We've had enough interest from textile performers to offer a garment that turns the movement of a knitting hand into sound. It's worn on the trunk and the right arm, and should look like one outfit from waist to hand. We'd make about ten a year, each to the customer's measurements. It's a premium piece, but I don't want money tied up in tooling. Sound comes out through a normal 3.5 mm headphone plug, it charges overnight from a USB phone charger, and it runs four hours. Budget the electronics at 0.37 W from 3.7 V. She needs at least six sound settings that she can pick by touch with her left hand.

It mustn't get in the way of the knitting. That means fingers bare, wrist free for 25° of bend each way at about one stroke a second, elbow from straight to 135°, forearm roll 80° each way, and upper arm up to horizontal. Keep the whole thing under 600 g, with no more than 50 g on the hand. The waist should adjust 30 mm each way and the shoulders 20 mm. People will haul on it and catch it on chairs, so any harness strap should take a 50 N pull. The battery has to survive being leaned on, with needles about. Metal against skin must meet the nickel limits, tested to EN 1811.

First customer: waist 720 mm round, upper arm 268 mm. Her forearm is 210 mm round at 112 mm above the wrist joint and 177 mm at 30 mm above it. The hand is 195 to 208 mm round. Shoulder to elbow is 283 mm, elbow to wrist 230 mm, and the elbow is 72 mm thick.

The designer's answer:

**What a knitting arm will tolerate**

Nothing here is driven, so no joint needs torque from the garment. What matters is how little it resists.
- Hand: 50 g carried 45 mm beyond the wrist is 0.05 × 9.81 × 0.045 = 0.022 N·m, moved about once a second. Less is better.
- Flexing: four hours at one stroke a second is 14,400 bends of anything that crosses the wrist.
- Energy: 0.37 W × 4 h = 1.48 Wh.
- Pull: 50 N along any harness strap.

**Decisions**

1. **Three arm modules with bare joints between them.** A continuous sleeve would look simpler. But at 135° the outside of a 72 mm elbow lengthens by about 36 mm × 2.36 rad = 85 mm, which a firm sleeve can't give. So there is a cuff on the upper arm, a bracer on the forearm and a wrap on the hand. The cuff stops about 30 mm above the elbow's centre and the bracer starts about 97 mm beyond it.

2. **The harness is not tied to the arm.** A strap from shoulder to cuff would hold the cuff up, but it would go slack as the arm rises and tug as it drops. The harness has a waist band, a back link, two shoulder straps, two underarm straps and a cap on the right shoulder. Two rivets hold the cap to its strap. Its outer edge floats, so the rising arm lifts it.

3. **Leather, 2 mm in the harness and 1.5 mm on the arm.** Only the belt's keeper loop is 1.5 mm in the harness. Leather holds rivets and stitches without hems, and takes a curve. Woven cloth would need hemming and stiffening at every fastener. The belt is 25 mm wide with 3.5 mm holes, so 50 N gives 50 / (21.5 × 2) = 1.2 MPa across a hole. The 2.2 mm prong bears much harder, 50 / (2.2 × 2) = 11 MPa, so the belt holes will stretch first.

4. **Grip by fit.** The cuff closes at 258 mm on a 268 mm arm, 3.7 % under. Bracer and wrap are 2 to 3 % under. Each overlaps and shuts with two snaps. Leather stretches, so cuff and bracer have a second row of studs that takes them in by 12 mm.

5. **Only the sensor rides on the hand.** With controller (4.3 g), audio adaptor (7.8 g), cell (9.7 g) and a 4 g audio carrier added to the wrap's estimated 25 g, the hand would carry about 51 g before any extra leather. So a 14 mm motion sensor sits on the back of the hand, the controller on the forearm, and audio and battery on the upper arm. Radio links would save the leads, but each module would need its own cell and charging.

6. **Insulated stranded wire, soldered or crimped.** Conductive thread sews neatly, but it can't be soldered reliably to wire, and these joints flex thousands of times a session. Eleven conductors cross the elbow: a ribbon of four, a ribbon of five and a pair. Four cross the wrist. The elbow leads have at least 30 mm to spare at the ends of the joint ranges, the wrist lead 15 mm. Lashings, ties or riveted bands take the pull ahead of their plugs. The three plugs side by side on the cuff have four, two and five ways, so they can't be exchanged.

7. **One 500 mAh cell in a nylon tray.** 0.5 Ah × 3.7 V = 1.85 Wh, and 1.85 / 0.37 = 5.0 h. A pouch sewn straight under leather would be thinner, but a needle or a chair back could reach it. The tray is 30 × 47 × 11.5 mm without the lug for its lead, with 2 mm floor and lid. A foam cushion squeezed from 2 to 1.5 mm holds the cell and lets it swell. A resettable fuse at the cell holds 250 mA and trips at 500 mA; the load is 100 mA. At 200 mA a charge takes about 500 / 200 = 2.5 h plus the final taper.

8. **Seven keys that travel with the bracer cover.** Switches fixed to the bracer would drift out of line with their holes as the leather bows. Instead two key strips are sewn under nylon spacers, which are glued inside the cover. The 2.5 mm buttons run in 3.5 mm holes and stand 1.2 mm out, with 0.25 mm of travel. All seven form one resistor ladder on a single analogue input, so two wires serve them.

9. **Adjustment.** Three belt holes, 35 mm apart, are set on the middle one. Each shoulder strap buttons over a 7 mm ball stud through one of four holes 26 mm apart. Each hole has a 6 mm slit toward the shoulder, away from the side that the stud pulls on.

**Making ten sets a year**

- Leather, 22 pieces: laser-cut flat with every hole, then curved or folded over a form. Steel-rule dies would mean about 20 tools for ten sets. The laser browns the edges, so they are sealed white.
- Foam pads and cushion, 6 pieces: cut from sheet.
- Tray, lid and two key spacers: sintered in PA12 in one build. Sewing holes are 1.8 mm because nylon doesn't stretch round a needle, and grooves keep the thread clear of the cell and the glued faces.
- Seven boards in 1 mm FR4: etched, routed and soldered, with deburred sewing holes.
- Bought: Teensy 3.2 and its audio adaptor, motion sensor, protected cell with thermistor, switches, JST connectors, a centre-bar buckle, 24 rivets, 10 snaps with 4 spare studs, and 2 button studs. Ready-made modules save most of the fine-pitch soldering and bring the headphone jack.

**Putting it together, and getting back in**

1. Fold the buckle strap round the buckle, stitch the keeper into a loop round its outer leg, and rivet the strap and the belt to the waist band. Add back link, underarm straps, studs, shoulder straps and cap.
2. Set the closing snaps in cuff, bracer and wrap.
3. Solder and test each board complete before it is sewn on.
4. Hand wrap: sew on the sensor board, rivet its tab over it, then plug in and lash the wrist lead.
5. Cuff: sew on the audio board and flap, charger, switch patch and lead pocket. Plug in and lash the elbow leads, then sew on the empty tray. Lay the fused cell in once the tray is sewn on, so no needle comes near the bare cell. Then tie its lead, sew on the strap that carries the lid, and plug the cell in last.
6. Bracer: sew on pad, controller and connector board. Plug in the leads, tie and lash them, rivet the bands, then fit the cover with its keys.

The modules open flat at their snaps and go on with their leads plugged in. The outer plugs stand only some tens of matings, so they part only for repair. To change the cell, unplug it, open one snap and snip three ties.

**Check against the brief**

- No money tied up in tooling: met for cutting dies and moulds, as no made piece needs one. The forms for curving the leather are not costed.
- First customer's sizes: met in the arm's patterns, which close 2 to 4 % under her girths. On the middle hole the waist band is about 737 mm round inside, which leaves some 17 mm of ease on her 720 mm waist, and the next hole takes it in by 35 mm; grip over a long session is to be tested.
- Under 600 g: about 480 g, estimated from panel areas; to be weighed.
- Hand under 50 g: about 25 g, estimated; to be weighed.
- Four hours at 0.37 W and 3.7 V: met on a new cell's rated capacity, 5.0 h. Four hours need 80 % of it, and how much the 3.3 V regulator can use as the cell runs down and ages is to be measured.
- Overnight USB charging: about 2.5 h plus taper by calculation; the charging circuit is to be tested.
- Headphone plug: met, 3.5 mm jack.
- One outfit from waist to hand: all leather is the same white; the look is for the buyer to judge.
- Six settings: met for the keys, of which there are seven; the sounds themselves are software still to be written. A flat object pressed on the cover can click one too; to prevent that, the cover needs a raised rim round the buttons, which isn't drawn yet.
- Fingers bare: met; the wrap ends by 68 mm along the hand, the palm at 74 mm, and the thumb has its own hole.
- Wrist 25° each way: to be tested, along with the flex life of the lead that crosses it. Wrap and bracer edges should meet only at about 30° back and 45° forward, where the leather folds.
- Elbow to 135°: not met yet. The leads are long enough, but from about 95° the cuff's front edge presses into the forearm and may ride up. Before release the whole cuff must move up the arm, by an amount to be found on a fully bent arm, and be cut to the girth there, with longer elbow leads. Whether it then clears the underarm strap when the arm hangs is to be checked. The model doesn't have the moved and recut cuff yet, nor its longer elbow leads.
- Forearm roll 80° each way, upper arm to horizontal: to be tested; lead slack and the floating cap allow for them.
- Waist 30 mm each way: met, 35 mm. Shoulders 20 mm: met, 26 mm one way and 52 mm the other.
- 50 N on any strap: to be tested, above all at the prong holes and the slit button holes.
- Battery leaned on, needles: to be tested on the tray.
- Nickel: specified, but not shown yet. Rivets, snaps, studs and buckle are ordered as nickel-free; before the first sale, test reports to EN 1811 must show that they give off no more than 0.5 µg/cm² a week. The buckle's frame and prong are included because a short top leaves them on bare skin.
- Cost: not costed; hand sewing will be a large share.

The other weak spot is the hand wrap, which has no second row of studs. If it stretches, it needs a new one. This stays open until a second row like the cuff's is added to the model.

design.py (build123d, millimetres) builds the pieces and their assembly, and ends with product, the parts list, where each made piece names the folder of its shop programs. Its other words: bodies: what moves as one, the first standing still; joins: how the copies of a body hold; joints: a tree, each at 0 in the pose drawn; cables: drawn only; order: each copy with the way it comes from, and how far; show: about six seconds of the product at work; stands: false if it is held, hung or bolted down; part_of: the larger machine; yearly: how many are made in a year; spec: the ratings, loads, sizes and flows of such a product. Part 1 of 3:

FILE: design.py
"""Knitting garment: a leather harness and three arm modules that turn the hand's movement into sound."""
from collections import namedtuple
from math import atan2, ceil, copysign, cos, degrees, floor, hypot, radians, sin, tan, tau

from build123d import *


# ---------------------------------------------------------------- sizes

HIDE, SKIN, PAD, BOARD = 2, 1.5, 0.5, 1  # harness leather, arm leather, foam pads, circuit boards
PUNCH, ADJUST_HOLE, BELT_HOLE = 3, 3.5, 3.5  # holes for rivets and snaps, for the button studs, and for the prong
SLIT_LONG, SLIT_WIDE = 6, 0.15  # one cut from each button hole toward the shoulder lets the stud's ball through
PRICK = 1.2  # thread holes are cut, and wider than an awl's
THREAD, TWINE = 0.8, 0.45  # seams take one pass of the thick thread; tacks, ties and lashings two turns of the fine one
SEW_HOLE = 1.8  # in boards and nylon, which don't stretch: needle and three fine strands fill a third of it, and the knot sinks in
STITCH, WIDE_STITCH, CROSS_STITCH, LONG_STITCH = 3.5, 4.5, 5, 7
SINGLE, HEM, COVER_SEAM, PAD_SEAM = (1, 0), (5, 6.2), (11, 6.2), (7, 6.2)  # stitches and pitch of each seam
WIRE, THIN_WIRE, FINE_WIRE = 1.2, 1.1, 0.8  # over the insulation: PH contacts take 1.5 at most, ZH 1.1, SH 0.8
BITE, KNOT_OUT = 0.2, 1.5  # ties, lashings and bands are drawn so far into the soft insulation; a lashing's knot from its plug
BIG_RIVET, SMALL_RIVET, RIVET_DOME, STUD_BALL, SNAP_CAP, SNAP_DOME = 8, 7, 1.2, 7, 12, 1.6
RIVET_POST, RIVET_SKIRT, RIVET_FOOT = 2.4, 1.4, 0.7
STUD_NECK, STUD_BASE, STUD_FOOT, STUD_THREAD, STUD_TAPPED = 3.4, 9, 1, 2.5, 4
SNAP_SOCKET, SNAP_DEEP, SNAP_BEAD, SNAP_STUD, SNAP_BASE, SNAP_TUBE, SNAP_FLANGE = 11, 3, 4.8, 10.5, 9.5, 2.8, 0.6
SNAP_GAP = SNAP_DEEP + SNAP_FLANGE  # between two layers that are snapped shut
TAKE_UP = 12  # a second row of studs takes cuff and bracer in by this much

# The wearer's right arm: the centres of her joints.
SHOULDER, ELBOW = Vector(-158, 15, 524), Vector(-240, -14, 255)
SHOULDER_BALL, ELBOW_BALL, WRIST_BALL = 39, 36, 21
SHOULDER_RELIEF = ((2, -13, 3), 42)  # room for the arm to swing forward: offset and radius
ROLL_JOINT, WRIST_JOINT = -10, 134  # along the bracer, from its elbow end

# An outline lists its corners in the flat: x, y and radius. A tack or a socket has x, y and a turn.
# Leather that curves freely on the body lies here in flat lands and round rolls
# Waist band, from its left end round the back: x, y and bearing of each land.
WAIST = Location((0, 0, 284), (5, 1, 0))
BAND_LANDS = [(55, -92, 8), (108, -67, 46), (135, -8, 90), (105, 51, 138), (0, 80, 180), (-105, 51, -138), (-139, -8, -90), (-106, -71, -45), (-45, -96, -7)]
BAND_RADII = [38, 55, 68, 80, 80, 66, 66, 72]  # one piece round the back
BAND_HIGH, BAND_LEFT, BAND_RIGHT = 90, -329, 325
STRAP_WIDE, STRAP_POINT, STRAP_LINE = 25, 14, 13.5  # STRAP_LINE: above the band's middle
BELT_RIVETS, BELT_END, BELT_TAIL, BELT_RISE = (-162, -92), -178, 92, 3  # from the buckle's bar; the riveted end rises by BELT_RISE degrees
BELT_HOLES, BELT_PITCH = 3, 35
BUCKLE_AT, KEEPER_AT = -31, 44  # the bar along the band's first land, the keeper from the bar
BUCKLE_LONG, BUCKLE_WIDE, BUCKLE_RIM, BUCKLE_BAR, PRONG, PRONG_AT = 47, 33, 3.2, 3.5, 2.2, -7
KEEPER_WIDE, KEEPER_HIGH, KEEPER_GAP = 10, 4.6, 0.5
BUCKLE_RIVETS = ((2, -6), (2, 6))  # on the band's second land

# Shoulder harness, on the right side: x, y, z, bearing and rise of each land. The left side mirrors it.
MIDLINE, LEAN = 5, 3  # the plane of symmetry, level with the back land: her left shoulder is the lower
BACK_LAND = (-25, 88, 470, 180, -5)
SHOULDER_LANDS = [BACK_LAND, (-80, 53, 581, -176, 38), (-121, -17, 573, -17, 31), (-139, -35, 484, -7, -7), (-156, 10, 340, -88, -11)]
SHOULDER_RADII = [100, 42, 80, 32]
SHOULDER_STRAP = [(-334, -67, 9), (-200, -27, 250), (-48, -27, 120), (14, -13, 150), (155, -19, 8), (170, -7, 5), (156, 6, 8), (20, 13, 400), (-100, 14, 400), (-200, 9, 250), (-342, -43, 9)]
SHOULDER_RIVETS = ((-308, -44), (-326, -51))
ADJUST_FIRST, ADJUST_STEP, ADJUST_HOLES, ADJUST_SET = (32, -1), (26, -1.3), 4, 1
ARMPIT_LAND, ARMPIT_RADII = (-140, 44, 385, -128, -3), [8, 70]
ARMPIT_DROP = HIDE + STUD_FOOT  # the foot of the button stud lies between the two straps
ARMPIT_STRAP = [(50, 10, 9), (41, -12, 9), (108, -46, 120), (185, -185, 9), (207, -173, 9), (126, -28, 145)]
ARMPIT_RIVETS = ((183, -155), (191, -169))
CAP_OUTLINE = [(28, -1, 21), (-26, 35, 150), (-88, 48, 110), (-133, 41, 9), (-122, 17, 14), (-150, -5, 14), (-128, -35, 70), (-99, -79, 55), (-67, -109, 11)]
CAP_RIVETS = ((4, -2), (-123, -4))
LINK_HALF = [(-214, 18, 10), (-118, 18, 25), (-94, 72, 10), (-66, 72, 10), (-44, 24, 22), (22, 58, 10), (33, 32, 10)]
LINK_NECK, LINK_RIVETS = (6, 0, 25), ((-200, 0), (-162, 0))

# Upper-arm cuff: the bearing and lift of each land round the arm.
CUFF_FOOT, CUFF_LEAN, CUFF_FACE = (-234, -15, 285), (115, 80), -27
CUFF_RADIUS, CUFF_LONG, CUFF_ENDS = 42, 96, (-86, 196)
CUFF_LAP, CUFF_LAP_END = -5, -50  # the overlap presses the inner end into her arm, so deep and up to here in the flat
CUFF_LANDS = [(-135, CUFF_LAP, 8), (-79, 0, 7), (-34, -1.5, 12), (7, 0, 3), (34, 0, 5), (62, 0, 3), (100, -1.5, 4), (135, -4, 4), (175, -5.5, 22), (225, CUFF_LAP + SKIN + SNAP_GAP, 8)]  # angle, lift, flat
CUFF_SNAPS = (22, 74)
FLAP_OUTLINE = [(-51, 24, 9), (-22, 23, 20), (43, 21, 2.5), (43, 55.5, 2), (5, 60, 80), (-26, 60, 20), (-51, 51, 9)]
FLAP_HIGH, FLAP_HALF, FLAP_SNAP, FLAP_SEAM, FLAP_HOLE = 10.6, 19, 41, (-1.5, 38.5), (8, 34)
FLAP_HOLE_D = 2.5
HOLDER_SPAN, HOLDER_HIGH, HOLDER_HALF, HOLDER_REACH, HOLDER_CORNER, HOLDER_TACKS, HOLDER_SLANT = (56, 80), 6.2, 9.5, 31, 5, (62, 75), 30
SWITCH_AT, SWITCH_SIDE, SWITCH_HIGH, SWITCH_BUTTON, SWITCH_TOP, SWITCH_TRAVEL = 16, 15, 4, 7, 6, 1
SWITCH_COVER = [(-22, 1, 3), (23, 1, 10), (23, 32, 5), (0, 35, 30), (-22, 33, 3), (-23, 21, 4), (-26, 14, 8)]
SWITCH_COVER_HIGH, SWITCH_COVER_HALF, SWITCH_HEMS = 6.8, 7, (35.5, 65.5)
SIGN_RADIUS, SIGN_OPEN, SIGN_STITCHES = 3.6, 90, 5  # the stitched ring over the power button, open at the top by this angle
SWITCH_TACKS, SWITCH_CROSS = ((-19, 28, 115), (19, 26, 90), (19, 10, 90)), (-19, 6, 45)
POCKET_SPAN, POCKET_HEMS, POCKET_MARGIN, POCKET_RADIUS = (28, 72), (86, 120), 6, 18  # the slip pocket for the slack of the cell's lead; hems round the cuff
# The cell lies behind the arm in a stiff nylon tray with a lid, which bear a squeeze against her side or a chair, and stop a needle.
CELL_WIDE, CELL_LONG, CELL_THICK, CELL_TAPE = 25, 37, 6, 4  # size 602535
CELL_PLAY, CELL_HEAD_THICK = 0.5, 4.8  # room on each side; over the protection board
CUSHION, CUSHION_SET, CUSHION_WIDE, CUSHION_LONG = 2, 1.5, 18, 26  # foam under the lid, free and squeezed: it holds the cell down, and lets it swell by a tenth
FUSE_LONG, FUSE_WIDE, FUSE_THICK = 8, 4, 3  # in its sleeve
FUSE_TAPE_SPAN, FUSE_TAPE_LAP, FUSE_TAPE_THICK = (-6, 9), 3.3, 0.15  # two layers over the fuse and the roots of the wires
TRAY_AT, TRAY_WALL, TRAY_CORNER, BAY_WIDE, BAY_LONG, LEAD_NOTCH = 48, 2, 3, 20, 5, 3  # the bay at the cell's head takes fuse and lead
LID, LID_RIM, LID_PLAY = 2, 1, 0.3
TRAY_WIDE, TRAY_LONG = CELL_WIDE + 2 * (CELL_PLAY + TRAY_WALL), CELL_LONG + BAY_LONG + 2 * (CELL_PLAY + TRAY_WALL)
TRAY_HIGH, CELL_FOOT = TRAY_WALL + CELL_THICK + CUSHION_SET + LID, TRAY_WALL + CELL_PLAY - TRAY_LONG / 2
NOTCH_AT, LUG_LONG, LUG_WIDE, LUG_GAP = CELL_FOOT + CELL_LONG + FUSE_WIDE / 2, 5, 8, 1.5  # the lead is tied on a lug outside the notch; the cuff curves away under it
LUG_TIE = (-(TRAY_WIDE + LUG_LONG) / 2, NOTCH_AT, 90)
CELL_LEAD_TIES = [(116, 79, 90), (84, 88, 65)]  # on the cuff, before and after the pocket
TRAY_TACKS = [(x, y, 90) for x in (-8, 8) for y in (-14, 10)]
CELL_STRAP_END, CELL_STRAP_ENDS, CELL_STRAP_SNAP, CELL_STRAP_TACKS = 18, (-48, 49), 36.5, [(-34, y, 0) for y in (-4, 4)]  # width at the ends; from the tray's middle
CHARGER_AT, CHARGER_WIDE, CHARGER_LONG, CHARGER_USB, USB_OUT = 68, 18, 26, -4.3, 0.6  # the USB socket's x, and how far its mouth stands over the edge
CHARGER_SOCKET = (5.5, CHARGER_LONG / 2, 180, 3)
CHARGER_LEADS = {"J3": (2, -6, 0, 2), "J4": (4.5, -3.5, 0, 2)}  # wire holes of the switch's pair and the supply pair: x, y, turn, count
CHARGER_TIES = [(2, -10.5, 0, WIDE_STITCH), (4.5, 0.5, 0, WIDE_STITCH)]  # over those pairs
TAPE_WIDE, TAPE_LONG, TAPE_THICK, TAPE_HOLE = 16, 26, 2, 1.5  # lifts the charger's socket clear for a USB plug 8.5 thick
AUDIO_OUTLINE = [(-21, 14, 0.8), (21, 14, 0.8), (21, 61, 2), (24.5, 65, 2), (24.5, 78, 1.5), (14.5, 78, 1.5), (14.5, 71, 3), (9, 67, 3), (-21, 67, 1.5)]
AUDIO_PAD = (-20, 20, 15, 66.5, 2)
AUDIO_TACKS = [(-6.6, 22, 90), (4.6, 22, 90), (-6, 64, 0), (4, 64, 0)]  # between the sockets and above the adaptor, where a needle passes with all parts on
AUDIO_SOCKETS = {"J1": (-14.2, 14, 0, 4), "J2": (-1, 14, 0, 2), "J3": (13.2, 14, 0, 5), "J4": (19.5, 78, 180, 2)}  # x and y of the mouth's edge, turn, ways
ADAPTOR_AT, ADAPTOR_WIDE, ADAPTOR_LONG = 43, 37, 36
PIN_PITCH, PIN_ROWS, PINS, PIN_LIFT, MODULE_BOARD = 2.54, 15.24, 14, 2.5, 1.6  # Teensy 3.2 on standard pin strips, their pins cut flush under the carrier

# Forearm bracer.
BRACER_FOOT, BRACER_HEADING, BRACER_LONG = (-173, -81, 236), (38, -4.5, 23), 126  # bearing, rise, roll
BRACER_OVALS = ((31.5, 36), (23, 28.5))  # half depth and half width at the elbow and at the wrist
BRACER_LAP = -3
BRACER_LANDS = [(-180, BRACER_LAP, 6), (-140, -2, 2), (-100, -0.5, 2), (-60, 0, 2), (-29, 0, 2), (0, 0, 4), (29, 0, 2), (62, 0, 5), (100, 0, 2), (138, 0, 2), (180, BRACER_LAP + SKIN + SNAP_GAP, 6)]
BRACER_OUTLINE = [(-117, 12.5, 6), (0, -13, 490), (120, 13.5, 6), (94, 137.5, 6), (0, 116, 380), (-91, 136.5, 6)]
BRACER_SNAPS = (22, 104)
COVER_OUTLINE = [(-46.5, 32, 6), (60.5, 22, 9), (54.5, 116, 9), (-41.5, 105.5, 6)]
COVER_LIFTS, COVER_RADII = (0, 4.8, 9.2, 4.8, SNAP_GAP), [8, 8, 8, 16]  # the buttons stand about as far out of the cover as its rivet caps
COVER_MIDDLE, COVER_RIVET_PITCH, COVER_SNAP_PITCH = 68.5, 60, 66
KEY_PITCH, UPPER_KEYS, LOWER_KEYS, KEY_BUTTON, KEY_HOLE = 21, 3, 4, 2.5, 3.5
KEY_SIDE, KEY_HIGH, KEY_TOP, KEY_TRAVEL, KEY_STRIP_WIDE, KEY_STRIP_END = 4.5, 2.2, 6, 0.25, 8, 8.5
# Each key strip is sewn under a nylon spacer, which is glued to the cover. The keys go with the cover, so their buttons stay in its holes however it bows
KEY_TACK, KEY_WIRES, KEY_TIE, KEY_EXIT = 5.8, 7, 11, 14.5  # from a key: the end tack, and a lead's holes, tie and way out
UPPER_LEADS, LOWER_LEADS = [(0, 1, -1), (2, -1, 1)], [(1, -1, -1)]  # the key that a lead starts from, its way along the strip, the side where it leaves
SPACER_HIGH = COVER_LIFTS[1] - PAD - BOARD
SPACER_WINDOW, SPACER_CHANNEL, SPACER_POST, SPACER_EXIT = (5.2, 7.6), 1.6, 4.4, (6, 1.1)  # round a switch and its legs; over resistors and wires; at a tack; length and height
LINING_WIDE, LINING_LONG = 6, 72
BRACER_PAD = [(-32, 11, 3), (-16, 11, 2), (-13, 15, 2), (26, 15, 3), (23, 114.5, 2), (3, 114.5, 1), (3, 125, 1), (-3, 125, 1), (-3, 114.5, 1), (-23, 114.5, 2),
              (-30, 30, 1), (-37, 30, 2), (-37, 22, 2), (-32, 21, 1)]
PAD_SEAM_AT, PAD_RELIEF = 112.5, 6  # its middle stitch ties the wrist ribbon down; holes for the stitches under the key strips
DATA_TIE, HINGE_TIE = (2.5, 20, 0), (-14, 103, 35)  # on the pad: over the lower ribbon, and over the key lead ahead of its slack loop
BAND_KEEPER_WIDE, BAND_KEEPER_PITCH, BAND_KEEPER_END = 12, 20.5, 7
ELBOW_KEEPER_AT, WRIST_KEEPER_AT = (2.5, 7), (0, 121)
# The controller's USB socket faces the hand. Nothing on the carrier stands in the lane before it, which takes the largest Micro-B plug, 10.6 x 8.5, and its cord.
CARRIER_OUTLINE = [(-2.5, -38.5, 1), (11, -38.5, 2), (11, 29, 2), (-12.5, 29, 0.8), (-12.5, -27, 0.8), (-2.5, -27, 1)]
CARRIER_TACKS = [(7, -25, 0), (0.5, -25, 90), (7, 25.5, 0), (-1, 25.5, 0)]
CARRIER_SOCKETS = {"J1": (4.2, -38.5, 0, 5), "J2": (-8.5, 29, 180, 4), "J3": (-7.5, -27, 0, 6), "J4": (-10.5, 19, -90, 2)}
LEAD_PITCH, CONTROLLER_AT, CONTROLLER_WIDE, CONTROLLER_LONG = 1.8, -2, 17.8, 35.6
TAP_AT, TAP_TURN, TAP_GAP = -22, -2, 1  # the connector board, and how far the leather curves away under its tie
TAP_OUTLINE = [(-2.4, 1, 1), (7.4, 1, 1), (7.4, 14, 1), (14, 14, 1.5), (14, 28, 1.5), (-16, 28, 1.5), (-16, 12, 1), (-2.4, 12, 1)]
TAP_SOCKETS = {"J1": (2.5, 1, 0, 2), "J2": (-9.2, 12, 0, 4)}
TAP_LEADS = {"J3": (5.5, 18.5, 0, 6)}  # a row of wire holes: x, y, turn, count
TAP_TACKS, TAP_TIE = [(2.5, 14.5, 0), (-4, 25.3, 0)], (5.5, 25.3, 0, LONG_STITCH)
TAP_RIM_TACKS = [(11.8, 22, 90), (-11, 25.3, 0)]

# Hand wrap.
WRAP_FOOT, WRAP_HEADING, WRAP_LONG = (-83, -195, 220), (42, 9, 30), 60
WRAP_OVALS = ((22, 33), (24, 39))
WRAP_LANDS = [(18, 0), (60, 0), (100, -0.5), (140, -2), (180, -3), (218, -1.5), (266, 5.5), (336, 2.5), (378, SKIN + SNAP_GAP)]  # angle, lift
WRAP_RADII = [23, 13, 13, 19, 19, 14, 9, 14]
WRAP_OUTLINE = [(5, -2, 7), (2, 46, 9), (-34, 68, 40), (-72, 58, 60), (-146, 45, 120), (-225, 4, 6), (-198, -45, 6), (-127, -11, 150), (-60, 0, 150)]
WRAP_SNAPS = ((-6, 12), (-6, 40))
THUMB_HOLE = [(-119, -1, 13), (-87, 6, 13), (-94, 41, 13), (-127, 34, 13)]
SENSOR_X, TAB_AT, TAB_RIVET_PITCH, TAB_HIGH, TAB_HALF = -2.5, 35.5, 29, 3.5, 7.5
TAB_OUTLINE = [(-25, 0, 6), (-15, -12.5, 4), (15, -12.5, 4), (25, 0, 6), (15, 12.5, 4), (-15, 12.5, 4)]
TAB_HOLE, TAB_HOLE_AT = 1.5, (3.5, -6.5)
SENSOR_WIDE, SENSOR_SPAN, IMU_D, IMU_AT = 14, (11, 47), 14, 34.5
IMU_PADS = (5.5, 4, 45)  # radius, count, first angle
SENSOR_SOCKETS = {"J1": (0, SENSOR_SPAN[0], 0, 4)}
SENSOR_TACKS = [(0, 25, 0), (0, 44.5, 0)]

# Connectors: JST PH (2 mm) in view, ZH (1.5 mm) and SH (1 mm) under the bracer's cover, SH on the cell.
# They stay mated, and part only for a repair: each module opens flat at its snaps, so all three go on and come off with their leads plugged in.
# The three plugs side by side on the cuff have four, two and five ways, so that they can't be exchanged.
Series = namedtuple("Series", "pitch walls deep high setback plug_out")
PLUG_GRIP = 0.04  # a plug is this much larger than its socket's mouth
PH, ZH, SH = Series(2, 5.9, 7.6, 5.5, 0.8, 8), Series(1.5, 4.5, 6, 3.7, 0.8, 1.5), Series(1, 3, 4.2, 2.9, 0.8, 1.5)
SLEEVED_SH = SH._replace(plug_out=6)  # the cell's plug is pulled by its sleeve, clear of the holder strap
CONNECTORS = {"Two-way": (PH, 2), "Four-way": (PH, 4), "Five-way": (PH, 5), "Low": (ZH, 5), "Key lead": (SH, 2), "Wrist lead": (SH, 4), "Link lead": (SH, 6), "Charger": (SH, 3)}

# Torso rows: z, middle x, half width, y of the front, y of the back, fullness of the front.
TORSO = [(0, 12, 190, -134, 105, 2.1), (50, 8, 187, -127, 100, 2.2), (100, 4, 180, -117, 96, 2.2), (150, 0, 171, -107, 93, 2.3), (195, -2, 155, -99, 87, 2.4),
         (240, -2, 133, -93, 80, 2.5), (282, -1, 133, -96, 77, 2.6), (324, 0, 130, -103, 73, 2.7), (364, 1, 139, -149, 75, 2.8), (404, 0, 140, -168, 84, 2.7),
         (444, 2, 138, -145, 85, 2.5), (484, 6, 140, -90, 89, 2.2), (520, 8, 150, -59, 88, 2.1), (552, 5, 158, -44, 75, 2.1), (578, 2, 135, -30, 58, 2),
         (596, 1, 97, -28, 52, 2), (612, 2, 70, -34, 48, 2), (640, 0, 50, -48, 44, 2)]
# Limb rows: along the limb, middle x and y, half depth, half width. The modules are cut to measure, and hold by friction:
# the cuff 4 % under the girth of her bent arm, so that it still grips when the arm hangs slack; bracer and hand wrap 2 to 3 % under.
UPPER_ARM = [(-30, -2, -2, 34, 34), (2, 0, 0, 42, 42), (34, 0, 0, 43, 43), (66, 0, 0, 43, 43), (98, 1, 1, 41, 41), (134, 4, 6, 36, 39), (172, -1, 13, 34, 39), (210, -15, 19, 34, 38), (249, -27, 28, 34, 34)]
SQUEEZE = 1  # how deep the bracer presses into her forearm
ELBOW_END = [(-95, 15, -6, 33, 33), (-68, 10, -3, 33, 35), (-40, 5, 0, 33, 36), (ROLL_JOINT, 0, 0, 33, 37)]
HAND = [(-4, 0, 0, 19, 26), (12, 0.5, -2.5, 24, 37.5), (30, 0.5, -2.5, 24.5, 39.5), (48, 0, -2, 24.5, 41), (63, -1, -1, 21, 39), (74, -4, -2, 13, 35)]
# Fingers: radius at the root and at the tip, and points along each.
RIGHT_FINGERS = [(10, 8, (0, -29, 58), (-8, -30, 83), (-28, -27, 97), (-48, -22, 89)), (10, 8, (4, -10, 58), (-2, -8, 84), (-22, -4, 97), (-39, 0, 89)),
                 (9.5, 7.5, (4, 8, 56), (-1, 11, 82), (-20, 15, 92), (-36, 18, 82)), (9, 7, (1, 25, 54), (-2, 29, 76), (-16, 31, 85), (-30, 31, 76))]
RIGHT_THUMB = (11, 9, (-6, -12, 24), (-32, -24, 34), (-52, -28, 50), (-60, -24, 70))
LEFT_SHOULDER, LEFT_ELBOW, LEFT_WRIST, LEFT_BOW = (186, 20, 518), (195, 42, 262), (122, -158, 216), (10, 8)
LEFT_HAND_HEADING = (-28, -14, 0)
LEFT_HAND = [(-6, 0, 0, 19, 25), (14, 0, 0, 20, 31), (36, 0, 0, 19, 37), (58, 0, 0, 17, 40), (76, 0, 0, 13, 39)]
LEFT_FINGERS = [(9.5, 7.5, (0, -29, 64), (8, -30, 92), (28, -28, 104), (46, -22, 104)), (9.5, 7.5, (-3, -10, 64), (4, -8, 98), (30, -4, 118), (62, 0, 122)),
                (9, 7, (-3, 9, 64), (4, 12, 96), (30, 17, 114), (62, 20, 116)), (8.5, 6.5, (0, 27, 62), (5, 31, 88), (22, 35, 102), (44, 36, 106)),
                (11, 8.5, (4, -14, 16), (14, -24, 40), (34, -22, 58), (59, -14, 68))]
NEEDLE, NEEDLE_LONG = 4, 190
NEEDLES = [((24, -222, 244), (-68, -230, 78)), ((126, -180, 324), (-6, -180, 185))]  # the tip of each, and a point along it
KNITTING_AT, KNITTING_THICK = -180, 7
KNITTING = [(57, 259, 4), (66, 222, 20), (68, 152, 60), (109, 88, 5), (-7, 77, 5), (-33, 180, 8), (-4, 195, 8)]  # x, z and radius

UP = Vector(0, 0, 1)
ON, BELOW = (Align.CENTER, Align.CENTER, Align.MIN), (Align.CENTER, Align.CENTER, Align.MAX)


# ---------------------------------------------------------------- leather on a form

Roll = namedtuple("Roll", "start way angle radius inner k length")


class Form:
    """How a flat piece of leather lies when it is worn: flat lands (planes of the flesh side, z toward the grain, x along the piece) joined by rolls.
    A radius is to the flesh side, and negative where the grain side is hollow. The base land is the XY plane of the pattern."""

    def __init__(self, lands, radii, thick, base=0):
        self.lands, self.radii, self.thick, self.base = lands, radii, thick, base
        self.place = Location(lands[base])
        frames, rolls = [lands[0]], []
        for here, there, radius in zip(lands, lands[1:], radii):
            side = 1 if radius > 0 else -1
            axis = here.z_dir.cross(there.z_dir)
            folded_back = axis.length < 1e-6  # such a fold starts at the land's origin
            axis = here.y_dir if folded_back else axis.normalized()
            axis *= side if axis.cross(here.z_dir).dot(here.x_dir) > 0 else -side
            way = axis.cross(here.z_dir) * side
            angle = atan2(here.z_dir.cross(there.z_dir).dot(axis), here.z_dir.dot(there.z_dir)) % tau
            centre = here.origin - here.z_dir * radius
            if not folded_back:
                centre += way * (((there.origin - centre).dot(there.z_dir) - radius) / way.dot(there.z_dir))
            inner = radius if radius > 0 else -radius - thick
            k = 0.38 if inner <= thick else 0.43 if inner <= 3 * thick else 0.5
            length = angle * (inner + k * thick)
            rolls.append((centre + here.z_dir * radius, way, angle, radius, inner, k, length))
            hinge, last = Axis((0, 0, 0), axis), frames[-1]
            origin = centre + (last.origin - way * length - centre).rotate(hinge, degrees(angle))
            frames.append(Plane(origin, last.x_dir.rotate(hinge, degrees(angle)), there.z_dir))
        shift = Location(frames[base]).inverse() * self.place
        self.frames = [Plane(Location(frame) * shift) for frame in frames]
        self.rolls = [Roll(f.to_local_coords(start), f.to_local_coords(f.origin + way), *rest) for f, (start, way, *rest) in zip(self.frames, rolls)]

    def layer(self, first, last, lift):
        """Lands and radii of a layer that lies this far above the flesh side, from one land to another."""
        return [land.offset(lift) for land in self.lands[first:last + 1]], [radius + lift for radius in self.radii[first:last]]

    def at(self, x, y, lift=0):
        """The place of the pattern's point x, y, this far above the flesh side."""
        point = Vector(x, y)
        for frame, roll in zip(self.frames, self.rolls):
            run = (point - roll.start).dot(roll.way)
            if run < roll.length:
                run = max(run, 0)
                turn = copysign(degrees(roll.angle) * run / roll.length, roll.radius)
                hub = Location(point - roll.way * run - UP * roll.radius, UP.cross(roll.way), turn)
                return Location(frame) * hub * Pos(0, 0, roll.radius + lift)
        return Location(self.frames[-1]) * Pos(x, y, lift)

    def under(self, place):
        """The pattern's x, y that lies under or over a place."""
        found = []
        for frame, roll in zip(self.frames, [*self.rolls, None]):
            p = frame.to_local_coords(place.position)
            found.append((p.X, p.Y))
            if roll:
                run = (p - roll.start).dot(roll.way)
                turned = atan2(run, (p.Z + roll.radius) * copysign(1, roll.radius)) % tau
                p += roll.way * (turned / roll.angle * roll.length - run)
                found.append((p.X, p.Y))
        miss = lambda seen: 100 * hypot(seen.origin.X, seen.origin.Y) + abs(seen.origin.Z) + 20 * (1 - abs(seen.z_dir.Z))
        return min(found, key=lambda xy: miss(Plane(self.at(*xy).inverse() * place)))

    def curled(self, face, roll):
        """The solid of a part of the pattern that lies in one roll, in the frame of the land before it."""
        runs = [(Vector(v) - roll.start).dot(roll.way) for v in face.vertices()]
        middle, rate = (min(runs) + max(runs)) / 2, roll.angle / roll.length
        along, normal = UP.cross(roll.way), UP * copysign(1, roll.radius)
        out = roll.way * sin(rate * middle) + normal * cos(rate * middle)
        onward = roll.way * cos(rate * middle) - normal * sin(rate * middle)
        centre = roll.start - UP * roll.radius

        def cast(reach):
            def seen(p):
                p -= roll.start
                return centre + along * p.dot(along) + (out + onward * tan(rate * (p.dot(roll.way) - middle))) * reach

            steps, edges = [k / 10 for k in range(11)], []
            for e in face.outer_wire().order_edges():
                square = e.geom_type == GeomType.LINE and min(abs((e % 0).dot(along)), abs((e % 0).dot(roll.way))) < 1e-7
                edges.append(Edge.make_line(seen(e @ 0), seen(e @ 1)) if square else Edge.make_spline([seen(e @ s) for s in steps], parameters=steps))
            return Wire(edges)

        hub = Plane(centre + along * ((face.center() - roll.start).dot(along) - 300), -out, along)
        tube = Solid.make_cylinder(roll.inner + self.thick, 600, hub) - Solid.make_cylinder(roll.inner, 600, hub)
        return tube & Solid.make_loft([cast(0.6 * roll.inner), cast(roll.inner + self.thick + 1)], ruled=True)

    def rolled(self, pattern):
        """The pattern as a solid on this form, about the base land. Round holes are punched square to the leather."""
        face = pattern.faces()[0]
        holes = [w.edge() for w in face.inner_wires() if len(w.edges()) == 1]
        rest, parts = [Face(face.outer_wire(), [w for w in face.inner_wires() if len(w.edges()) > 1])], []

        def cut_off(roll, run):
            plane = Plane(roll.start + roll.way * run, z_dir=roll.way)
            faces = [f for whole in rest for f in Compound(whole.split(plane, Keep.ALL)).faces()]
            rest[:] = [f for f in faces if plane.to_local_coords(f.center()).Z > 0]
            return [f for f in faces if plane.to_local_coords(f.center()).Z <= 0]

        for frame, roll in zip(self.frames, self.rolls):
            parts += [Location(frame) * Solid.extrude(f, UP * self.thick) for f in cut_off(roll, 0)]
            steps = ceil(degrees(roll.angle) / 100)
            for k in range(steps):
                parts += [Location(frame) * self.curled(f, roll) for f in cut_off(roll, roll.length * (k + 1) / steps)]
        parts += [Location(self.frames[-1]) * Solid.extrude(f, UP * self.thick) for f in rest]
        whole = parts[0].fuse(*parts[1:], glue=True, tol=1e-4) if parts[1:] else parts[0]
        punches = [Solid.make_cylinder(e.radius, self.thick + 2, Plane(self.at(e.arc_center.X, e.arc_center.Y, -1))) for e in holes]
        return (whole.cut(*punches) if punches else whole).transform_shape(Plane(self.place).forward_transform)


def facing(bearing, rise=0):
    """A direction: bearing from the wearer's front toward her left, rise above the horizontal."""
    b, r = radians(bearing), radians(rise)
    return Vector(sin(b) * cos(r), -cos(b) * cos(r), sin(r))


def path_lands(rows):
    """Lands along a strap's middle, from rows of x, y, z, bearing and rise of the grain side."""
    points, lands = [Vector(row[:3]) for row in rows], []
    for k, row in enumerate(rows):
        normal, run = facing(*row[3:]), points[min(k + 1, len(rows) - 1)] - points[max(k - 1, 0)]
        lands.append(Plane(points[k], run - normal * run.dot(normal), normal))
    return lands


def oval_land(limb, angle, ends, length, lift):
    """The land that touches an oval cone round the limb's z axis and faces this angle. ends: half depth and half width at z = 0 and at length."""
    c, s = cos(radians(angle)), sin(radians(angle))
    near, far = (Vector(a * a * c, b * b * s) / hypot(a * c, b * s) for a, b in ends)
    across = Vector(-s, c)
    normal = across.cross(far + UP * length - near).normalized()
    return Plane(Location(limb) * Location(Plane(near, across, normal))).offset(lift)


def widest(lands, flats, span):
    """The largest whole radii that leave each land a flat of this length, over this span of its y."""
    radii = []
    for k, pair in enumerate(zip(lands, lands[1:])):
        angle = radians(pair[0].z_dir.get_angle(pair[1].z_dir))
        side = -copysign(1, pair[0].to_local_coords(pair[1].origin).Z)
        room = min(-side * other.to_local_coords(one.from_local_coords((x * flat / 2, y, 0))).Z
                   for one, other, flat in ((*pair, flats[k]), (*pair[::-1], flats[k + 1])) for x in (-1, 1) for y in span)
        radii.append(side * floor(room / (1 - cos(angle))))
    return radii


def limb(origin, bearing, rise, roll):
    """A limb's frame: z along it, x out of its outer face, turned up from the horizontal by roll."""
    along = facing(bearing, rise)
    return Plane(origin, along.cross(UP).normalized().rotate(Axis((0, 0, 0), along), -roll), along)


def ramps(land, high, half, slope):
    """The two ramps and the top of a pocket that stands this high over a land."""
    side = lambda way: Plane(Location(land) * Pos(way * half, 0, high) * Rot(0, way * slope, 0))
    return [side(-1), land.offset(high), side(1)]


def mirrored(form, middle):
    """The same form on the other side of middle's XZ plane; its pattern is this one's turned over."""
    flip = lambda v: v - middle.y_dir * 2 * v.dot(middle.y_dir)
    return Form([Plane(middle.origin + flip(p.origin - middle.origin), flip(p.x_dir), flip(p.z_dir)) for p in form.lands], form.radii, form.thick, form.base)


# ---------------------------------------------------------------- the forms

BAND = Form([Plane(WAIST * Location(Plane((x, y, 0), UP.cross(facing(b)), facing(b)))) for x, y, b in BAND_LANDS], BAND_RADII, HIDE, base=4)
BUCKLE_PLACE = Location(BAND.lands[0]) * Pos(BUCKLE_AT, STRAP_LINE)
BUCKLE_LAND, BUCKLE_REAR = Plane(BUCKLE_PLACE), Plane(Location(BAND.lands[1]) * Pos(0, STRAP_LINE))
BELT = Form([*BAND.layer(6, 8, HIDE)[0], BUCKLE_LAND.offset(3 * HIDE)], [*BAND.layer(6, 8, HIDE)[1], 40], HIDE, base=3)
BUCKLE_STRAP = Form([Plane(Location(BUCKLE_REAR) * Rot(0, 180, 0)), Plane(BUCKLE_PLACE * Rot(0, 180, 0)), BUCKLE_LAND.offset(2 * HIDE), BUCKLE_REAR.offset(HIDE)],
                    [-BAND_RADII[0], HIDE, BAND_RADII[0]], HIDE, base=2)
KEEPER_MIDDLE = BUCKLE_PLACE * Pos(KEEPER_AT, 0, 3 * HIDE) * Rot(0, 0, 90)
KEEPER = Form([Plane(KEEPER_MIDDLE * Rot(0, turn, 0) * Pos(0, 0, (STRAP_WIDE + 3 if turn % 180 else KEEPER_HIGH) / 2)) for turn in range(-180, 181, 90)], [SKIN] * 4, SKIN, base=2)

RIGHT_STRAP = Form(path_lands(SHOULDER_LANDS), SHOULDER_RADII, HIDE, base=3)
CAP = Form(*RIGHT_STRAP.layer(1, 3, HIDE), HIDE, base=2)
RIGHT_ARMPIT = Form([RIGHT_STRAP.lands[3].offset(-ARMPIT_DROP), Plane(Location(RIGHT_STRAP.lands[4]) * Pos(0, 0, -ARMPIT_DROP) * Rot(0, 0, -60)), *path_lands([ARMPIT_LAND, BACK_LAND])],
                    [SHOULDER_RADII[3] - ARMPIT_DROP, *ARMPIT_RADII], HIDE)
BACK = facing(*BACK_LAND[3:])
SPINE = Plane(Location(Plane((MIDLINE, *BACK_LAND[1:3]), Vector(1, 0).cross(BACK), BACK)) * Rot(0, 0, LEAN))
LEFT_STRAP, LEFT_ARMPIT = mirrored(RIGHT_STRAP, SPINE), mirrored(RIGHT_ARMPIT, SPINE)
LINK = Form([Plane(Location(BAND.lands[4]) * Pos(0, 0, HIDE) * Rot(0, 0, 90)), SPINE.offset(HIDE)], [-100], HIDE, base=1)

CUFF_UP = facing(*CUFF_LEAN)
CUFF_AXIS = Plane(CUFF_FOOT, CUFF_UP.cross(facing(CUFF_FACE)).cross(CUFF_UP), CUFF_UP)
cuff_lands = [oval_land(CUFF_AXIS, angle, [(CUFF_RADIUS, CUFF_RADIUS)] * 2, CUFF_LONG, lift) for angle, lift, _ in CUFF_LANDS]
CUFF = Form(cuff_lands, widest(cuff_lands, [row[2] for row in CUFF_LANDS], (0, CUFF_LONG)), SKIN, base=2)
CUFF_GRAIN = [land.offset(SKIN) for land in cuff_lands]
FLAP = Form([CUFF_GRAIN[1].offset(SNAP_GAP), *ramps(CUFF_GRAIN[2], FLAP_HIGH, FLAP_HALF, 70)[1:], CUFF_GRAIN[3]], [10, 5, -3], SKIN, base=1)
HOLDER = Form([CUFF_GRAIN[3], *ramps(CUFF_GRAIN[4], HOLDER_HIGH, HOLDER_HALF, 50), CUFF_GRAIN[5]], [-5, 6, 6, -5], SKIN, base=2)
SWITCH_FORM = Form([Plane(CUFF.at(SWITCH_HEMS[0], 0, SKIN)), *ramps(CUFF_GRAIN[4], SWITCH_COVER_HIGH, SWITCH_COVER_HALF, 62), Plane(CUFF.at(SWITCH_HEMS[1], 0, SKIN))], [-3, 3, 3, -3], SKIN, base=2)
POCKET = Form([Plane(CUFF.at(x, 0, SKIN)) for x in POCKET_HEMS], [POCKET_RADIUS], SKIN)
TRAY_PLACE = Location(CUFF_GRAIN[8]) * Pos(0, TRAY_AT)
CELL_LAND = Plane(TRAY_PLACE * Rot(0, 0, 90))
CELL_STRAP = Form([CELL_LAND, *ramps(CELL_LAND, TRAY_HIGH, TRAY_LONG / 2 + 1.5, 70), CELL_LAND.offset(SNAP_GAP)], [-3, 2, 2, -3], SKIN, base=2)

BRACER_AXIS = limb(BRACER_FOOT, *BRACER_HEADING)
bracer_lands = [oval_land(BRACER_AXIS, angle, BRACER_OVALS, BRACER_LONG, lift) for angle, lift, _ in BRACER_LANDS]
BRACER = Form(bracer_lands, widest(bracer_lands, [row[2] for row in BRACER_LANDS], (0, BRACER_LONG)), SKIN, base=5)
BRACER_GRAIN = [land.offset(SKIN) for land in bracer_lands]
PAD_FORM = Form(*BRACER.layer(3, 7, SKIN), PAD, base=2)
COVER = Form([land.offset(lift) for land, lift in zip(BRACER_GRAIN[3:], COVER_LIFTS)], COVER_RADII, SKIN, base=2)
ELBOW_KEEPER, WRIST_KEEPER = (Form([Plane(BRACER.at(x + way * BAND_KEEPER_PITCH / 2, y, SKIN + (0 if way else under - BITE))) for way in (-1, 0, 1)], [10, 10], SKIN)
                              for (x, y), under in ((ELBOW_KEEPER_AT, THIN_WIRE), (WRIST_KEEPER_AT, PAD + FINE_WIRE)))

WRAP_AXIS = limb(WRAP_FOOT, *WRAP_HEADING)
WRAP = Form([oval_land(WRAP_AXIS, angle, WRAP_OVALS, WRAP_LONG, lift) for angle, lift in WRAP_LANDS], WRAP_RADII, SKIN, base=8)
SENSOR_LAND = Location(WRAP.lands[7]) * Pos(SENSOR_X, 0, SKIN)
TAB_LAND = Plane(SENSOR_LAND * Pos(0, TAB_AT))
TAB = Form([TAB_LAND, *ramps(TAB_LAND, TAB_HIGH, TAB_HALF, 52), TAB_LAND], [-2 * SKIN, SKIN, SKIN, -2 * SKIN], SKIN, base=2)


# ---------------------------------------------------------------- places of boards and fasteners

KeyRow = namedtuple("KeyRow", "keys tacks ties holes exits")
Tie = namedtuple("Tie", "seats depth wire long")
Lashing = namedtuple("Lashing", "form mouth ways wire holes")


def spots(place, rows, lift=0):
    """Places on a plane, from rows of x, y and a turn."""
    return [place * Pos(x, y, lift) * Rot(0, 0, turn) for x, y, turn, *_ in rows]


def spread(count, pitch):
    return [(k - (count - 1) / 2) * pitch for k in range(count)]


def key_row(count, leads):
    """Along a key strip: its keys; its tacks, at both ends and in each gap without a lead; and for each lead its tie, its two holes and its way out."""
    keys = spread(count, KEY_PITCH)
    wired = [keys[k] + way * KEY_PITCH / 2 for k, way, _ in leads]
    tacks = [(0, y, 0) for y in (keys[0] - KEY_TACK, *spread(count - 1, KEY_PITCH), keys[-1] + KEY_TACK) if y not in wired]
    return KeyRow(keys, tacks, [(0, keys[k] + way * KEY_TIE, 0) for k, way, _ in leads], [(0, keys[k] + way * KEY_WIRES, 0, 2) for k, way, _ in leads],
                  [(side * KEY_STRIP_WIDE / 2, keys[k] + way * KEY_EXIT) for k, way, side in leads])


def taken_up(form, snaps):
    """The second row of studs, further along the inner end."""
    return [form.at(*form.under(place * Pos(TAKE_UP, 0, -SNAP_THROUGH)), SNAP_THROUGH) for place in snaps]


# Boards: the underside of each.
AUDIO_PLACE = Location(CUFF_GRAIN[2]) * Pos(0, 0, PAD)
ADAPTOR_PLACE = AUDIO_PLACE * Pos(0, ADAPTOR_AT, BOARD + PIN_LIFT)
CHARGER_PLACE = Location(CUFF_GRAIN[4]) * Pos(0, CHARGER_AT, TAPE_THICK)
CELL_PLUG_PLACE = spots(CHARGER_PLACE, [CHARGER_SOCKET], BOARD)[0]
SWITCH_PLACE = Location(CUFF_GRAIN[4]) * Pos(0, SWITCH_AT)
CELL_PLACE = TRAY_PLACE * Pos(0, CELL_FOOT, TRAY_WALL)
CELL_HEAD = CELL_PLACE * Pos(0, CELL_LONG, CELL_THICK / 2)
FUSE_PLACE = CELL_HEAD * Pos(FUSE_LONG / 2, FUSE_WIDE / 2)
LID_PLACE = TRAY_PLACE * Pos(0, 0, TRAY_HIGH - LID)
UPPER_STRIP_PLACE, CARRIER_PLACE, LOWER_STRIP_PLACE = (Location(land) * Pos(0, COVER_MIDDLE, PAD) for land in BRACER_GRAIN[4:7])
CONTROLLER_PLACE = CARRIER_PLACE * Pos(0, CONTROLLER_AT, BOARD + PIN_LIFT)
TAP_PLACE = BRACER.at(TAP_AT, 0, SKIN + PAD) * Rot(0, 0, TAP_TURN)
SENSOR_PLACE = SENSOR_LAND * Pos(0, 0, PAD)
UPPER_STRIP, LOWER_STRIP = key_row(UPPER_KEYS, UPPER_LEADS), key_row(LOWER_KEYS, LOWER_LEADS)
STRIPS = [(UPPER_STRIP_PLACE, UPPER_STRIP), (LOWER_STRIP_PLACE, LOWER_STRIP)]
KEYS = [place * Pos(0, y, BOARD) for place, row in STRIPS for y in row.keys]
AUDIO_MOUTHS, TAP_MOUTHS, CARRIER_MOUTHS, SENSOR_MOUTHS = (dict(zip(rows, spots(place, rows.values(), BOARD))) for place, rows in (
    (AUDIO_PLACE, AUDIO_SOCKETS), (TAP_PLACE, TAP_SOCKETS), (CARRIER_PLACE, CARRIER_SOCKETS), (SENSOR_PLACE, SENSOR_SOCKETS)))
MOUTHS = {"Two-way": [AUDIO_MOUTHS["J2"], AUDIO_MOUTHS["J4"], TAP_MOUTHS["J1"]], "Four-way": [AUDIO_MOUTHS["J1"], TAP_MOUTHS["J2"], SENSOR_MOUTHS["J1"]],
          "Five-way": [AUDIO_MOUTHS["J3"]], "Low": [CARRIER_MOUTHS["J1"]], "Key lead": [CARRIER_MOUTHS["J4"]],
          "Wrist lead": [CARRIER_MOUTHS["J2"]], "Link lead": [CARRIER_MOUTHS["J3"]]}

# Rivets, snaps and stitches: where each lies on the outermost layer.
belt_line = lambda x: max(-x - BUCKLE_LONG / 2, 0) * tan(radians(BELT_RISE))
both_sides = lambda right, left, points, lift: [form.at(x, y * side, lift) for form, side in ((right, 1), (left, -1)) for x, y in points]
ADJUST_LINE = [(ADJUST_FIRST[0] + k * ADJUST_STEP[0], ADJUST_FIRST[1] + k * ADJUST_STEP[1]) for k in range(ADJUST_HOLES)]
BUTTON_STUDS = both_sides(RIGHT_STRAP, LEFT_STRAP, [ADJUST_LINE[ADJUST_SET]], -STUD_FOOT)
BELT_SET = [BELT.at(x, belt_line(x), HIDE) for x in BELT_RIVETS]
BUCKLE_SET = [Location(BUCKLE_REAR) * Pos(x, y, 2 * HIDE) for x, y in BUCKLE_RIVETS]
CAP_SET = [CAP.at(x, y, HIDE) for x, y in CAP_RIVETS]
LINK_SET = [LINK.at(x, y, HIDE) for x, y in LINK_RIVETS]
SHOULDER_SET = both_sides(RIGHT_STRAP, LEFT_STRAP, SHOULDER_RIVETS, 2 * HIDE)
ARMPIT_SET = both_sides(RIGHT_ARMPIT, LEFT_ARMPIT, ARMPIT_RIVETS, 2 * HIDE)
BIG_RIVETS = BELT_SET + LINK_SET + SHOULDER_SET + ARMPIT_SET + CAP_SET

COVER_SET = [Location(BRACER_GRAIN[3]) * Pos(3, COVER_MIDDLE + y, SKIN) for y in spread(2, COVER_RIVET_PITCH)]
ELBOW_SET, WRIST_SET = ([Location(land) * Pos(0, 0, SKIN) for land in form.lands[::2]] for form in (ELBOW_KEEPER, WRIST_KEEPER))
TAB_SET = [Location(TAB_LAND) * Pos(x, 0, SKIN) for x in spread(2, TAB_RIVET_PITCH)]
SMALL_RIVETS = ELBOW_SET + WRIST_SET + COVER_SET + TAB_SET

SNAP_THROUGH = 2 * SKIN + SNAP_GAP
CUFF_SHUT = [Location(CUFF.lands[-1]) * Pos(0, y, SKIN) for y in CUFF_SNAPS]
FLAP_SHUT = [Location(FLAP.lands[0]) * Pos(0, FLAP_SNAP, SKIN)]
CELL_SHUT = [Location(CELL_STRAP.lands[-1]) * Pos(CELL_STRAP_SNAP, 0, SKIN)]
BRACER_SHUT = [Location(BRACER.lands[-1]) * Pos(0, y, SKIN) for y in BRACER_SNAPS]
COVER_SHUT = [Location(COVER.lands[-1]) * Pos(0, COVER_MIDDLE + y, SKIN) for y in spread(2, COVER_SNAP_PITCH)]
WRAP_SHUT = [WRAP.at(x, y, SKIN) for x, y in WRAP_SNAPS]
SNAPS = CUFF_SHUT + FLAP_SHUT + BRACER_SHUT + COVER_SHUT + WRAP_SHUT + CELL_SHUT
CUFF_SPARE, BRACER_SPARE = taken_up(CUFF, CUFF_SHUT), taken_up(BRACER, BRACER_SHUT)
SNAP_STUDS = SNAPS + CUFF_SPARE + BRACER_SPARE

AUDIO_SEWN = spots(AUDIO_PLACE, AUDIO_TACKS, BOARD)
HOLDER_SEWN = [place for k, side in ((0, -1), (-1, 1)) for place in spots(Location(HOLDER.lands[k]), [(side * 1.5, y, HOLDER_SLANT) for y in HOLDER_TACKS], SKIN)]
SWITCH_SEWN = [SWITCH_FORM.at(x, y, SKIN) * Rot(0, 0, turn) for x, y, turn in SWITCH_TACKS]
CROSS_SEWN = SWITCH_FORM.at(*SWITCH_CROSS[:2], SKIN) * Rot(0, 0, SWITCH_CROSS[2])
SIGN_SEWN = SWITCH_FORM.at(0, SWITCH_AT, SKIN)
SIGN_HOLES = [Rot(0, 0, 180 + turn) * Pos(0, SIGN_RADIUS) for turn in spread(SIGN_STITCHES + 1, (360 - SIGN_OPEN) / SIGN_STITCHES)]
MARK_SEWN = spots(SIGN_SEWN, [(0, SIGN_RADIUS - 0.5, 90)])
FLAP_SEWN = Location(CUFF_GRAIN[3]) * Pos(*FLAP_SEAM, SKIN) * Rot(0, 0, 90)
POCKET_SEWN = [Location(POCKET.lands[k]) * Pos(0, sum(POCKET_SPAN) / 2, SKIN) * Rot(0, 0, 90) for k in (0, -1)]
CELL_SEWN = spots(Location(CELL_LAND), CELL_STRAP_TACKS, SKIN)
TRAY_SEWN = spots(TRAY_PLACE, TRAY_TACKS, SKIN)
BRACER_SEWN = [*spots(CARRIER_PLACE, CARRIER_TACKS, BOARD), *spots(TAP_PLACE, TAP_TACKS, BOARD)]
RIM_SEWN = spots(TAP_PLACE, TAP_RIM_TACKS, BOARD)
UPPER_SEWN, LOWER_SEWN = (spots(place, row.tacks, 2 * SKIN) for place, row in STRIPS)
PAD_SEWN = [PAD_FORM.at(x + copysign((WIDE_STITCH - STITCH) / 2, x), PAD_SEAM_AT, PAD) for x in spread(*PAD_SEAM) if x]

COVER_SEWN = COVER.at(0, COVER_MIDDLE, SKIN) * Rot(0, 0, 90)
SENSOR_SEWN = spots(SENSOR_PLACE, SENSOR_TACKS, BOARD)
KEEPER_SEWN = Location(KEEPER.lands[0]) * Pos(0, 0, SKIN)
TACKS = AUDIO_SEWN + HOLDER_SEWN + SWITCH_SEWN + CELL_SEWN + TRAY_SEWN + BRACER_SEWN + UPPER_SEWN + LOWER_SEWN + SENSOR_SEWN
HEMS = [FLAP_SEWN, *POCKET_SEWN]

# Ties of white thread pinch each lead down ahead of its solder joints or its small plug: where the wires lie, the layers under them, the wire, the stitch
on_form = lambda form, x, y, turn: form.at(x, y, form.thick) * Rot(0, 0, turn)
UPPER_TIED, LOWER_TIED = (spots(place, row.ties, BOARD) for place, row in STRIPS)
WRIST_TIED, HINGE_TIED = on_form(PAD_FORM, 0, PAD_SEAM_AT, 0), on_form(PAD_FORM, *HINGE_TIE)
TIES = {"Charger tie": Tie(spots(CHARGER_PLACE, CHARGER_TIES, BOARD), SKIN + TAPE_THICK + BOARD, WIRE, WIDE_STITCH),
        "Tray tie": Tie(spots(TRAY_PLACE, [LUG_TIE], TRAY_WALL), SKIN + LUG_GAP + TRAY_WALL, FINE_WIRE, STITCH),
        "Cell lead tie": Tie([on_form(CUFF, *row) for row in CELL_LEAD_TIES], SKIN, FINE_WIRE, STITCH),
        "Key lead tie": Tie(UPPER_TIED + LOWER_TIED, BOARD, FINE_WIRE, STITCH),
        "Link lead tie": Tie(spots(TAP_PLACE, [TAP_TIE], BOARD), SKIN + TAP_GAP + PAD + BOARD, FINE_WIRE, LONG_STITCH),
        "Data lead tie": Tie([on_form(PAD_FORM, *DATA_TIE)], SKIN + PAD, THIN_WIRE, LONG_STITCH),
        "Bracer tie": Tie([WRIST_TIED, HINGE_TIED], SKIN + PAD, FINE_WIRE, WIDE_STITCH)}
# The PH plugs of the leads over elbow and wrist stand too high and too near the leather's edge for a tie. A lashing takes each wire by a hitch behind the plug,
# and runs back along both sides, against the pull, to two holes in the leather (x and y in its pattern)
LASHINGS = {"Two-way lashing": Lashing(CUFF, AUDIO_MOUTHS["J2"], 2, WIRE, [(-5, 13), (3, 13)]),
            "Four-way lashing": Lashing(CUFF, AUDIO_MOUTHS["J1"], 4, WIRE, [(-21.5, 18), (-8, 13)]),
            "Five-way lashing": Lashing(CUFF, AUDIO_MOUTHS["J3"], 5, THIN_WIRE, [(6, 13), (21, 18)]),
            "Supply lashing": Lashing(BRACER, TAP_MOUTHS["J1"], 2, WIRE, [(-25.5, 4), (-13.5, 3)]),
            "Clock lashing": Lashing(BRACER, TAP_MOUTHS["J2"], 4, WIRE, [(-38.5, 18), (-25, 9)]),
            "Sensor lashing": Lashing(WRAP, SENSOR_MOUTHS["J1"], 4, FINE_WIRE, [(-50, 15.5), (-32.5, 16.5)])}


def pricks(stitches, seam=SINGLE, long=STITCH):
    """The holes at both ends of single stitches, or of each stitch of seams."""
    return [place * Pos(x + end, 0) for place in stitches for x in spread(*seam) for end in spread(2, long)]


def tie_pricks(*names):
    """The holes of these ties, where they pass the leather."""
    return [hole * Pos(0, 0, SKIN / 2 - tie.depth) for tie in map(TIES.get, names) for hole in pricks(tie.seats, long=tie.long)]


def lashing_pricks(form):
    return [form.at(*hole) for lashing in LASHINGS.values() if lashing.form is form for hole in lashing.holes]


CROSS_PRICKS = pricks([CROSS_SEWN, CROSS_SEWN * Rot(0, 0, 90)], long=CROSS_STITCH)
RIM_PRICKS = [hole * Pos(0, 0, -BOARD - PAD - TAP_GAP) for hole in pricks(RIM_SEWN)]
BRACER_PRICKS = pricks(BRACER_SEWN + PAD_SEWN) + RIM_PRICKS + tie_pricks("Link lead tie", "Data lead tie", "Bracer tie")


def beneath(snaps):
    """Where the posts of these snaps lie."""
    return [place * Pos(0, 0, -SNAP_THROUGH) for place in snaps]


# ---------------------------------------------------------------- leather patterns

def outline(corners):
    """A face from corners x, y and radius."""
    with BuildSketch() as shape:
        with BuildLine():
            FilletPolyline(*[corner[:2] for corner in corners], radius=[corner[2] for corner in corners], close=True)
        make_face()
    return shape.sketch


def strip(x0, x1, y0, y1, radius):
    return [(x0, y0, radius), (x1, y0, radius), (x1, y1, radius), (x0, y1, radius)]


def pattern(form, corners, holes=(), windows=()):
    """A flat pattern: its outline, less windows and holes. holes: pairs of a diameter and places on the form."""
    with BuildSketch() as flat:
        add(outline(corners))
        for window in windows:
            add(outline(window), mode=Mode.SUBTRACT)
        for diameter, places in holes:
            with Locations(*[form.under(place) for place in places]):
                Circle(diameter / 2, mode=Mode.SUBTRACT)
    return flat.sketch


def worn(form, flat):
    with BuildPart() as piece:
        add(form.rolled(flat))
    return piece.part


def turned_over(corners, side):
    return [(x, y * side, radius) for x, y, radius in corners]


def waist_band_pattern():
    top = BAND_HIGH / 2
    corners = [(BAND_LEFT, -top, 58), (BAND_RIGHT - 4, -top, 10), (BAND_RIGHT + 2, top, 14), (BAND_LEFT, top, 26)]
    return pattern(BAND, corners, [(PUNCH, BELT_SET + BUCKLE_SET + LINK_SET)])


def make_waist_band():
    return worn(BAND, waist_band_pattern())


def belt_strap_pattern():
    half, knee, shoulder = STRAP_WIDE / 2, -BUCKLE_LONG / 2, BELT_END + STRAP_POINT
    edge = lambda y: [(shoulder, belt_line(shoulder) + y, 8), (knee, y, 600), (BELT_TAIL - STRAP_POINT + 4, y, 8)]
    corners = [(BELT_END - 2, belt_line(BELT_END), 4), *edge(-half), (BELT_TAIL + 2, 0, 6), *edge(half)[::-1]]
    row = [PRONG_AT + x for x in spread(BELT_HOLES, BELT_PITCH)]
    return pattern(BELT, corners, [(PUNCH, BELT_SET), (BELT_HOLE, [BELT.at(x, belt_line(x)) for x in row])])


def make_belt_strap():
    return worn(BELT, belt_strap_pattern())


def buckle_strap_pattern():
    """Folded round the buckle's bar, with a slot for the prong; the band's end lies between its legs."""
    legs = [place * Pos(0, 0, depth) for depth in (-3 * HIDE, 0) for place in BUCKLE_SET]
    start, end = (BUCKLE_STRAP.under(place)[0] + 8 * way for place, way in ((legs[0], -1), (legs[-1], 1)))
    slot = strip(-17, 7, -BELT_HOLE / 2, BELT_HOLE / 2, 1.6)
    return pattern(BUCKLE_STRAP, strip(start, end, -STRAP_WIDE / 2, STRAP_WIDE / 2, 4), [(PUNCH, legs)], [slot])


def make_buckle_strap():
    return worn(BUCKLE_STRAP, buckle_strap_pattern())


def belt_keeper_pattern():
    """A loop whose ends butt behind the straps."""
    half = -KEEPER.under(KEEPER_SEWN)[0]
    with BuildSketch() as flat:
        RectangleRounded(2 * half - KEEPER_GAP, KEEPER_WIDE, 0.5)
        with GridLocations(2 * half - LONG_STITCH, 0, 2, 1):
            Circle(PRICK / 2, mode=Mode.SUBTRACT)
    return flat.sketch


def make_belt_keeper():
    return worn(KEEPER, belt_keeper_pattern())


def shoulder_strap_pattern(side):
    form, rivets = (RIGHT_STRAP, SHOULDER_SET[:2] + CAP_SET) if side > 0 else (LEFT_STRAP, SHOULDER_SET[2:])
    return pattern(form, turned_over(SHOULDER_STRAP, side), [(PUNCH, rivets), (ADJUST_HOLE, [form.at(x, y * side) for x, y in ADJUST_LINE])])


def button_slits(side):
    """Both ends of each button hole's slit, in the flat."""
    back = Vector(ADJUST_STEP[0], ADJUST_STEP[1] * side).normalized() * -(ADJUST_HOLE / 2 + SLIT_LONG)
    return [(Vector(x, y * side), Vector(x, y * side) + back) for x, y in ADJUST_LINE]


def shoulder_strap(form, side):
    with BuildPart() as strap:
        add(form.rolled(shoulder_strap_pattern(side)))
        for ends in button_slits(side):
            start, end = (form.place.inverse() * form.at(p.X, p.Y, HIDE / 2) for p in ends)
            run = end.position - start.position
            with Locations(Plane(start.position + run / 2, run, run.cross(Plane(start).y_dir))):
                Box(run.length, SLIT_WIDE, 2 * HIDE, mode=Mode.SUBTRACT)
    return strap.part


def make_right_shoulder_strap():
    return shoulder_strap(RIGHT_STRAP, 1)


def make_left_shoulder_strap():
    return shoulder_strap(LEFT_STRAP, -1)


def underarm_strap_pattern(side):
    form, rivets, stud = (RIGHT_ARMPIT, ARMPIT_SET[:2], BUTTON_STUDS[0]) if side > 0 else (LEFT_ARMPIT, ARMPIT_SET[2:], BUTTON_STUDS[1])
    return pattern(form, turned_over(ARMPIT_STRAP, side), [(PUNCH, [*rivets, stud])])


def make_right_underarm_strap():
    return worn(RIGHT_ARMPIT, underarm_strap_pattern(1))


def make_left_underarm_strap():
    return worn(LEFT_ARMPIT, underarm_strap_pattern(-1))


def back_link_pattern():
    return pattern(LINK, [*LINK_HALF, LINK_NECK, *turned_over(LINK_HALF, -1)[::-1]], [(PUNCH, LINK_SET + SHOULDER_SET + ARMPIT_SET)])


def make_back_link():
    return worn(LINK, back_link_pattern())


def shoulder_cap_pattern():
    return pattern(CAP, CAP_OUTLINE, [(PUNCH, CAP_SET)])


def make_shoulder_cap():
    return worn(CAP, shoulder_cap_pattern())


def cuff_pattern():
    sewn = pricks([*AUDIO_SEWN, *HOLDER_SEWN, *SWITCH_SEWN, *CELL_SEWN, *TRAY_SEWN]) + CROSS_PRICKS + pricks(HEMS, HEM)
    tied = tie_pricks("Charger tie", "Tray tie", "Cell lead tie") + lashing_pricks(CUFF)
    return pattern(CUFF, strip(*CUFF_ENDS, 0, CUFF_LONG, 8), [(PUNCH, CUFF_SHUT + beneath(CUFF_SHUT + CUFF_SPARE + FLAP_SHUT + CELL_SHUT)), (PRICK, sewn + tied)])


def make_cuff():
    return worn(CUFF, cuff_pattern())


def audio_flap_pattern():
    return pattern(FLAP, FLAP_OUTLINE, [(PUNCH, FLAP_SHUT), (FLAP_HOLE_D, [FLAP.at(*FLAP_HOLE)]), (PRICK, pricks([FLAP_SEWN], HEM))])


def make_audio_flap():
    return worn(FLAP, audio_flap_pattern())


def holder_strap_pattern():
    return pattern(HOLDER, strip(-HOLDER_REACH, HOLDER_REACH, *HOLDER_SPAN, HOLDER_CORNER), [(PRICK, pricks(HOLDER_SEWN))])


def make_holder_strap():
    return worn(HOLDER, holder_strap_pattern())
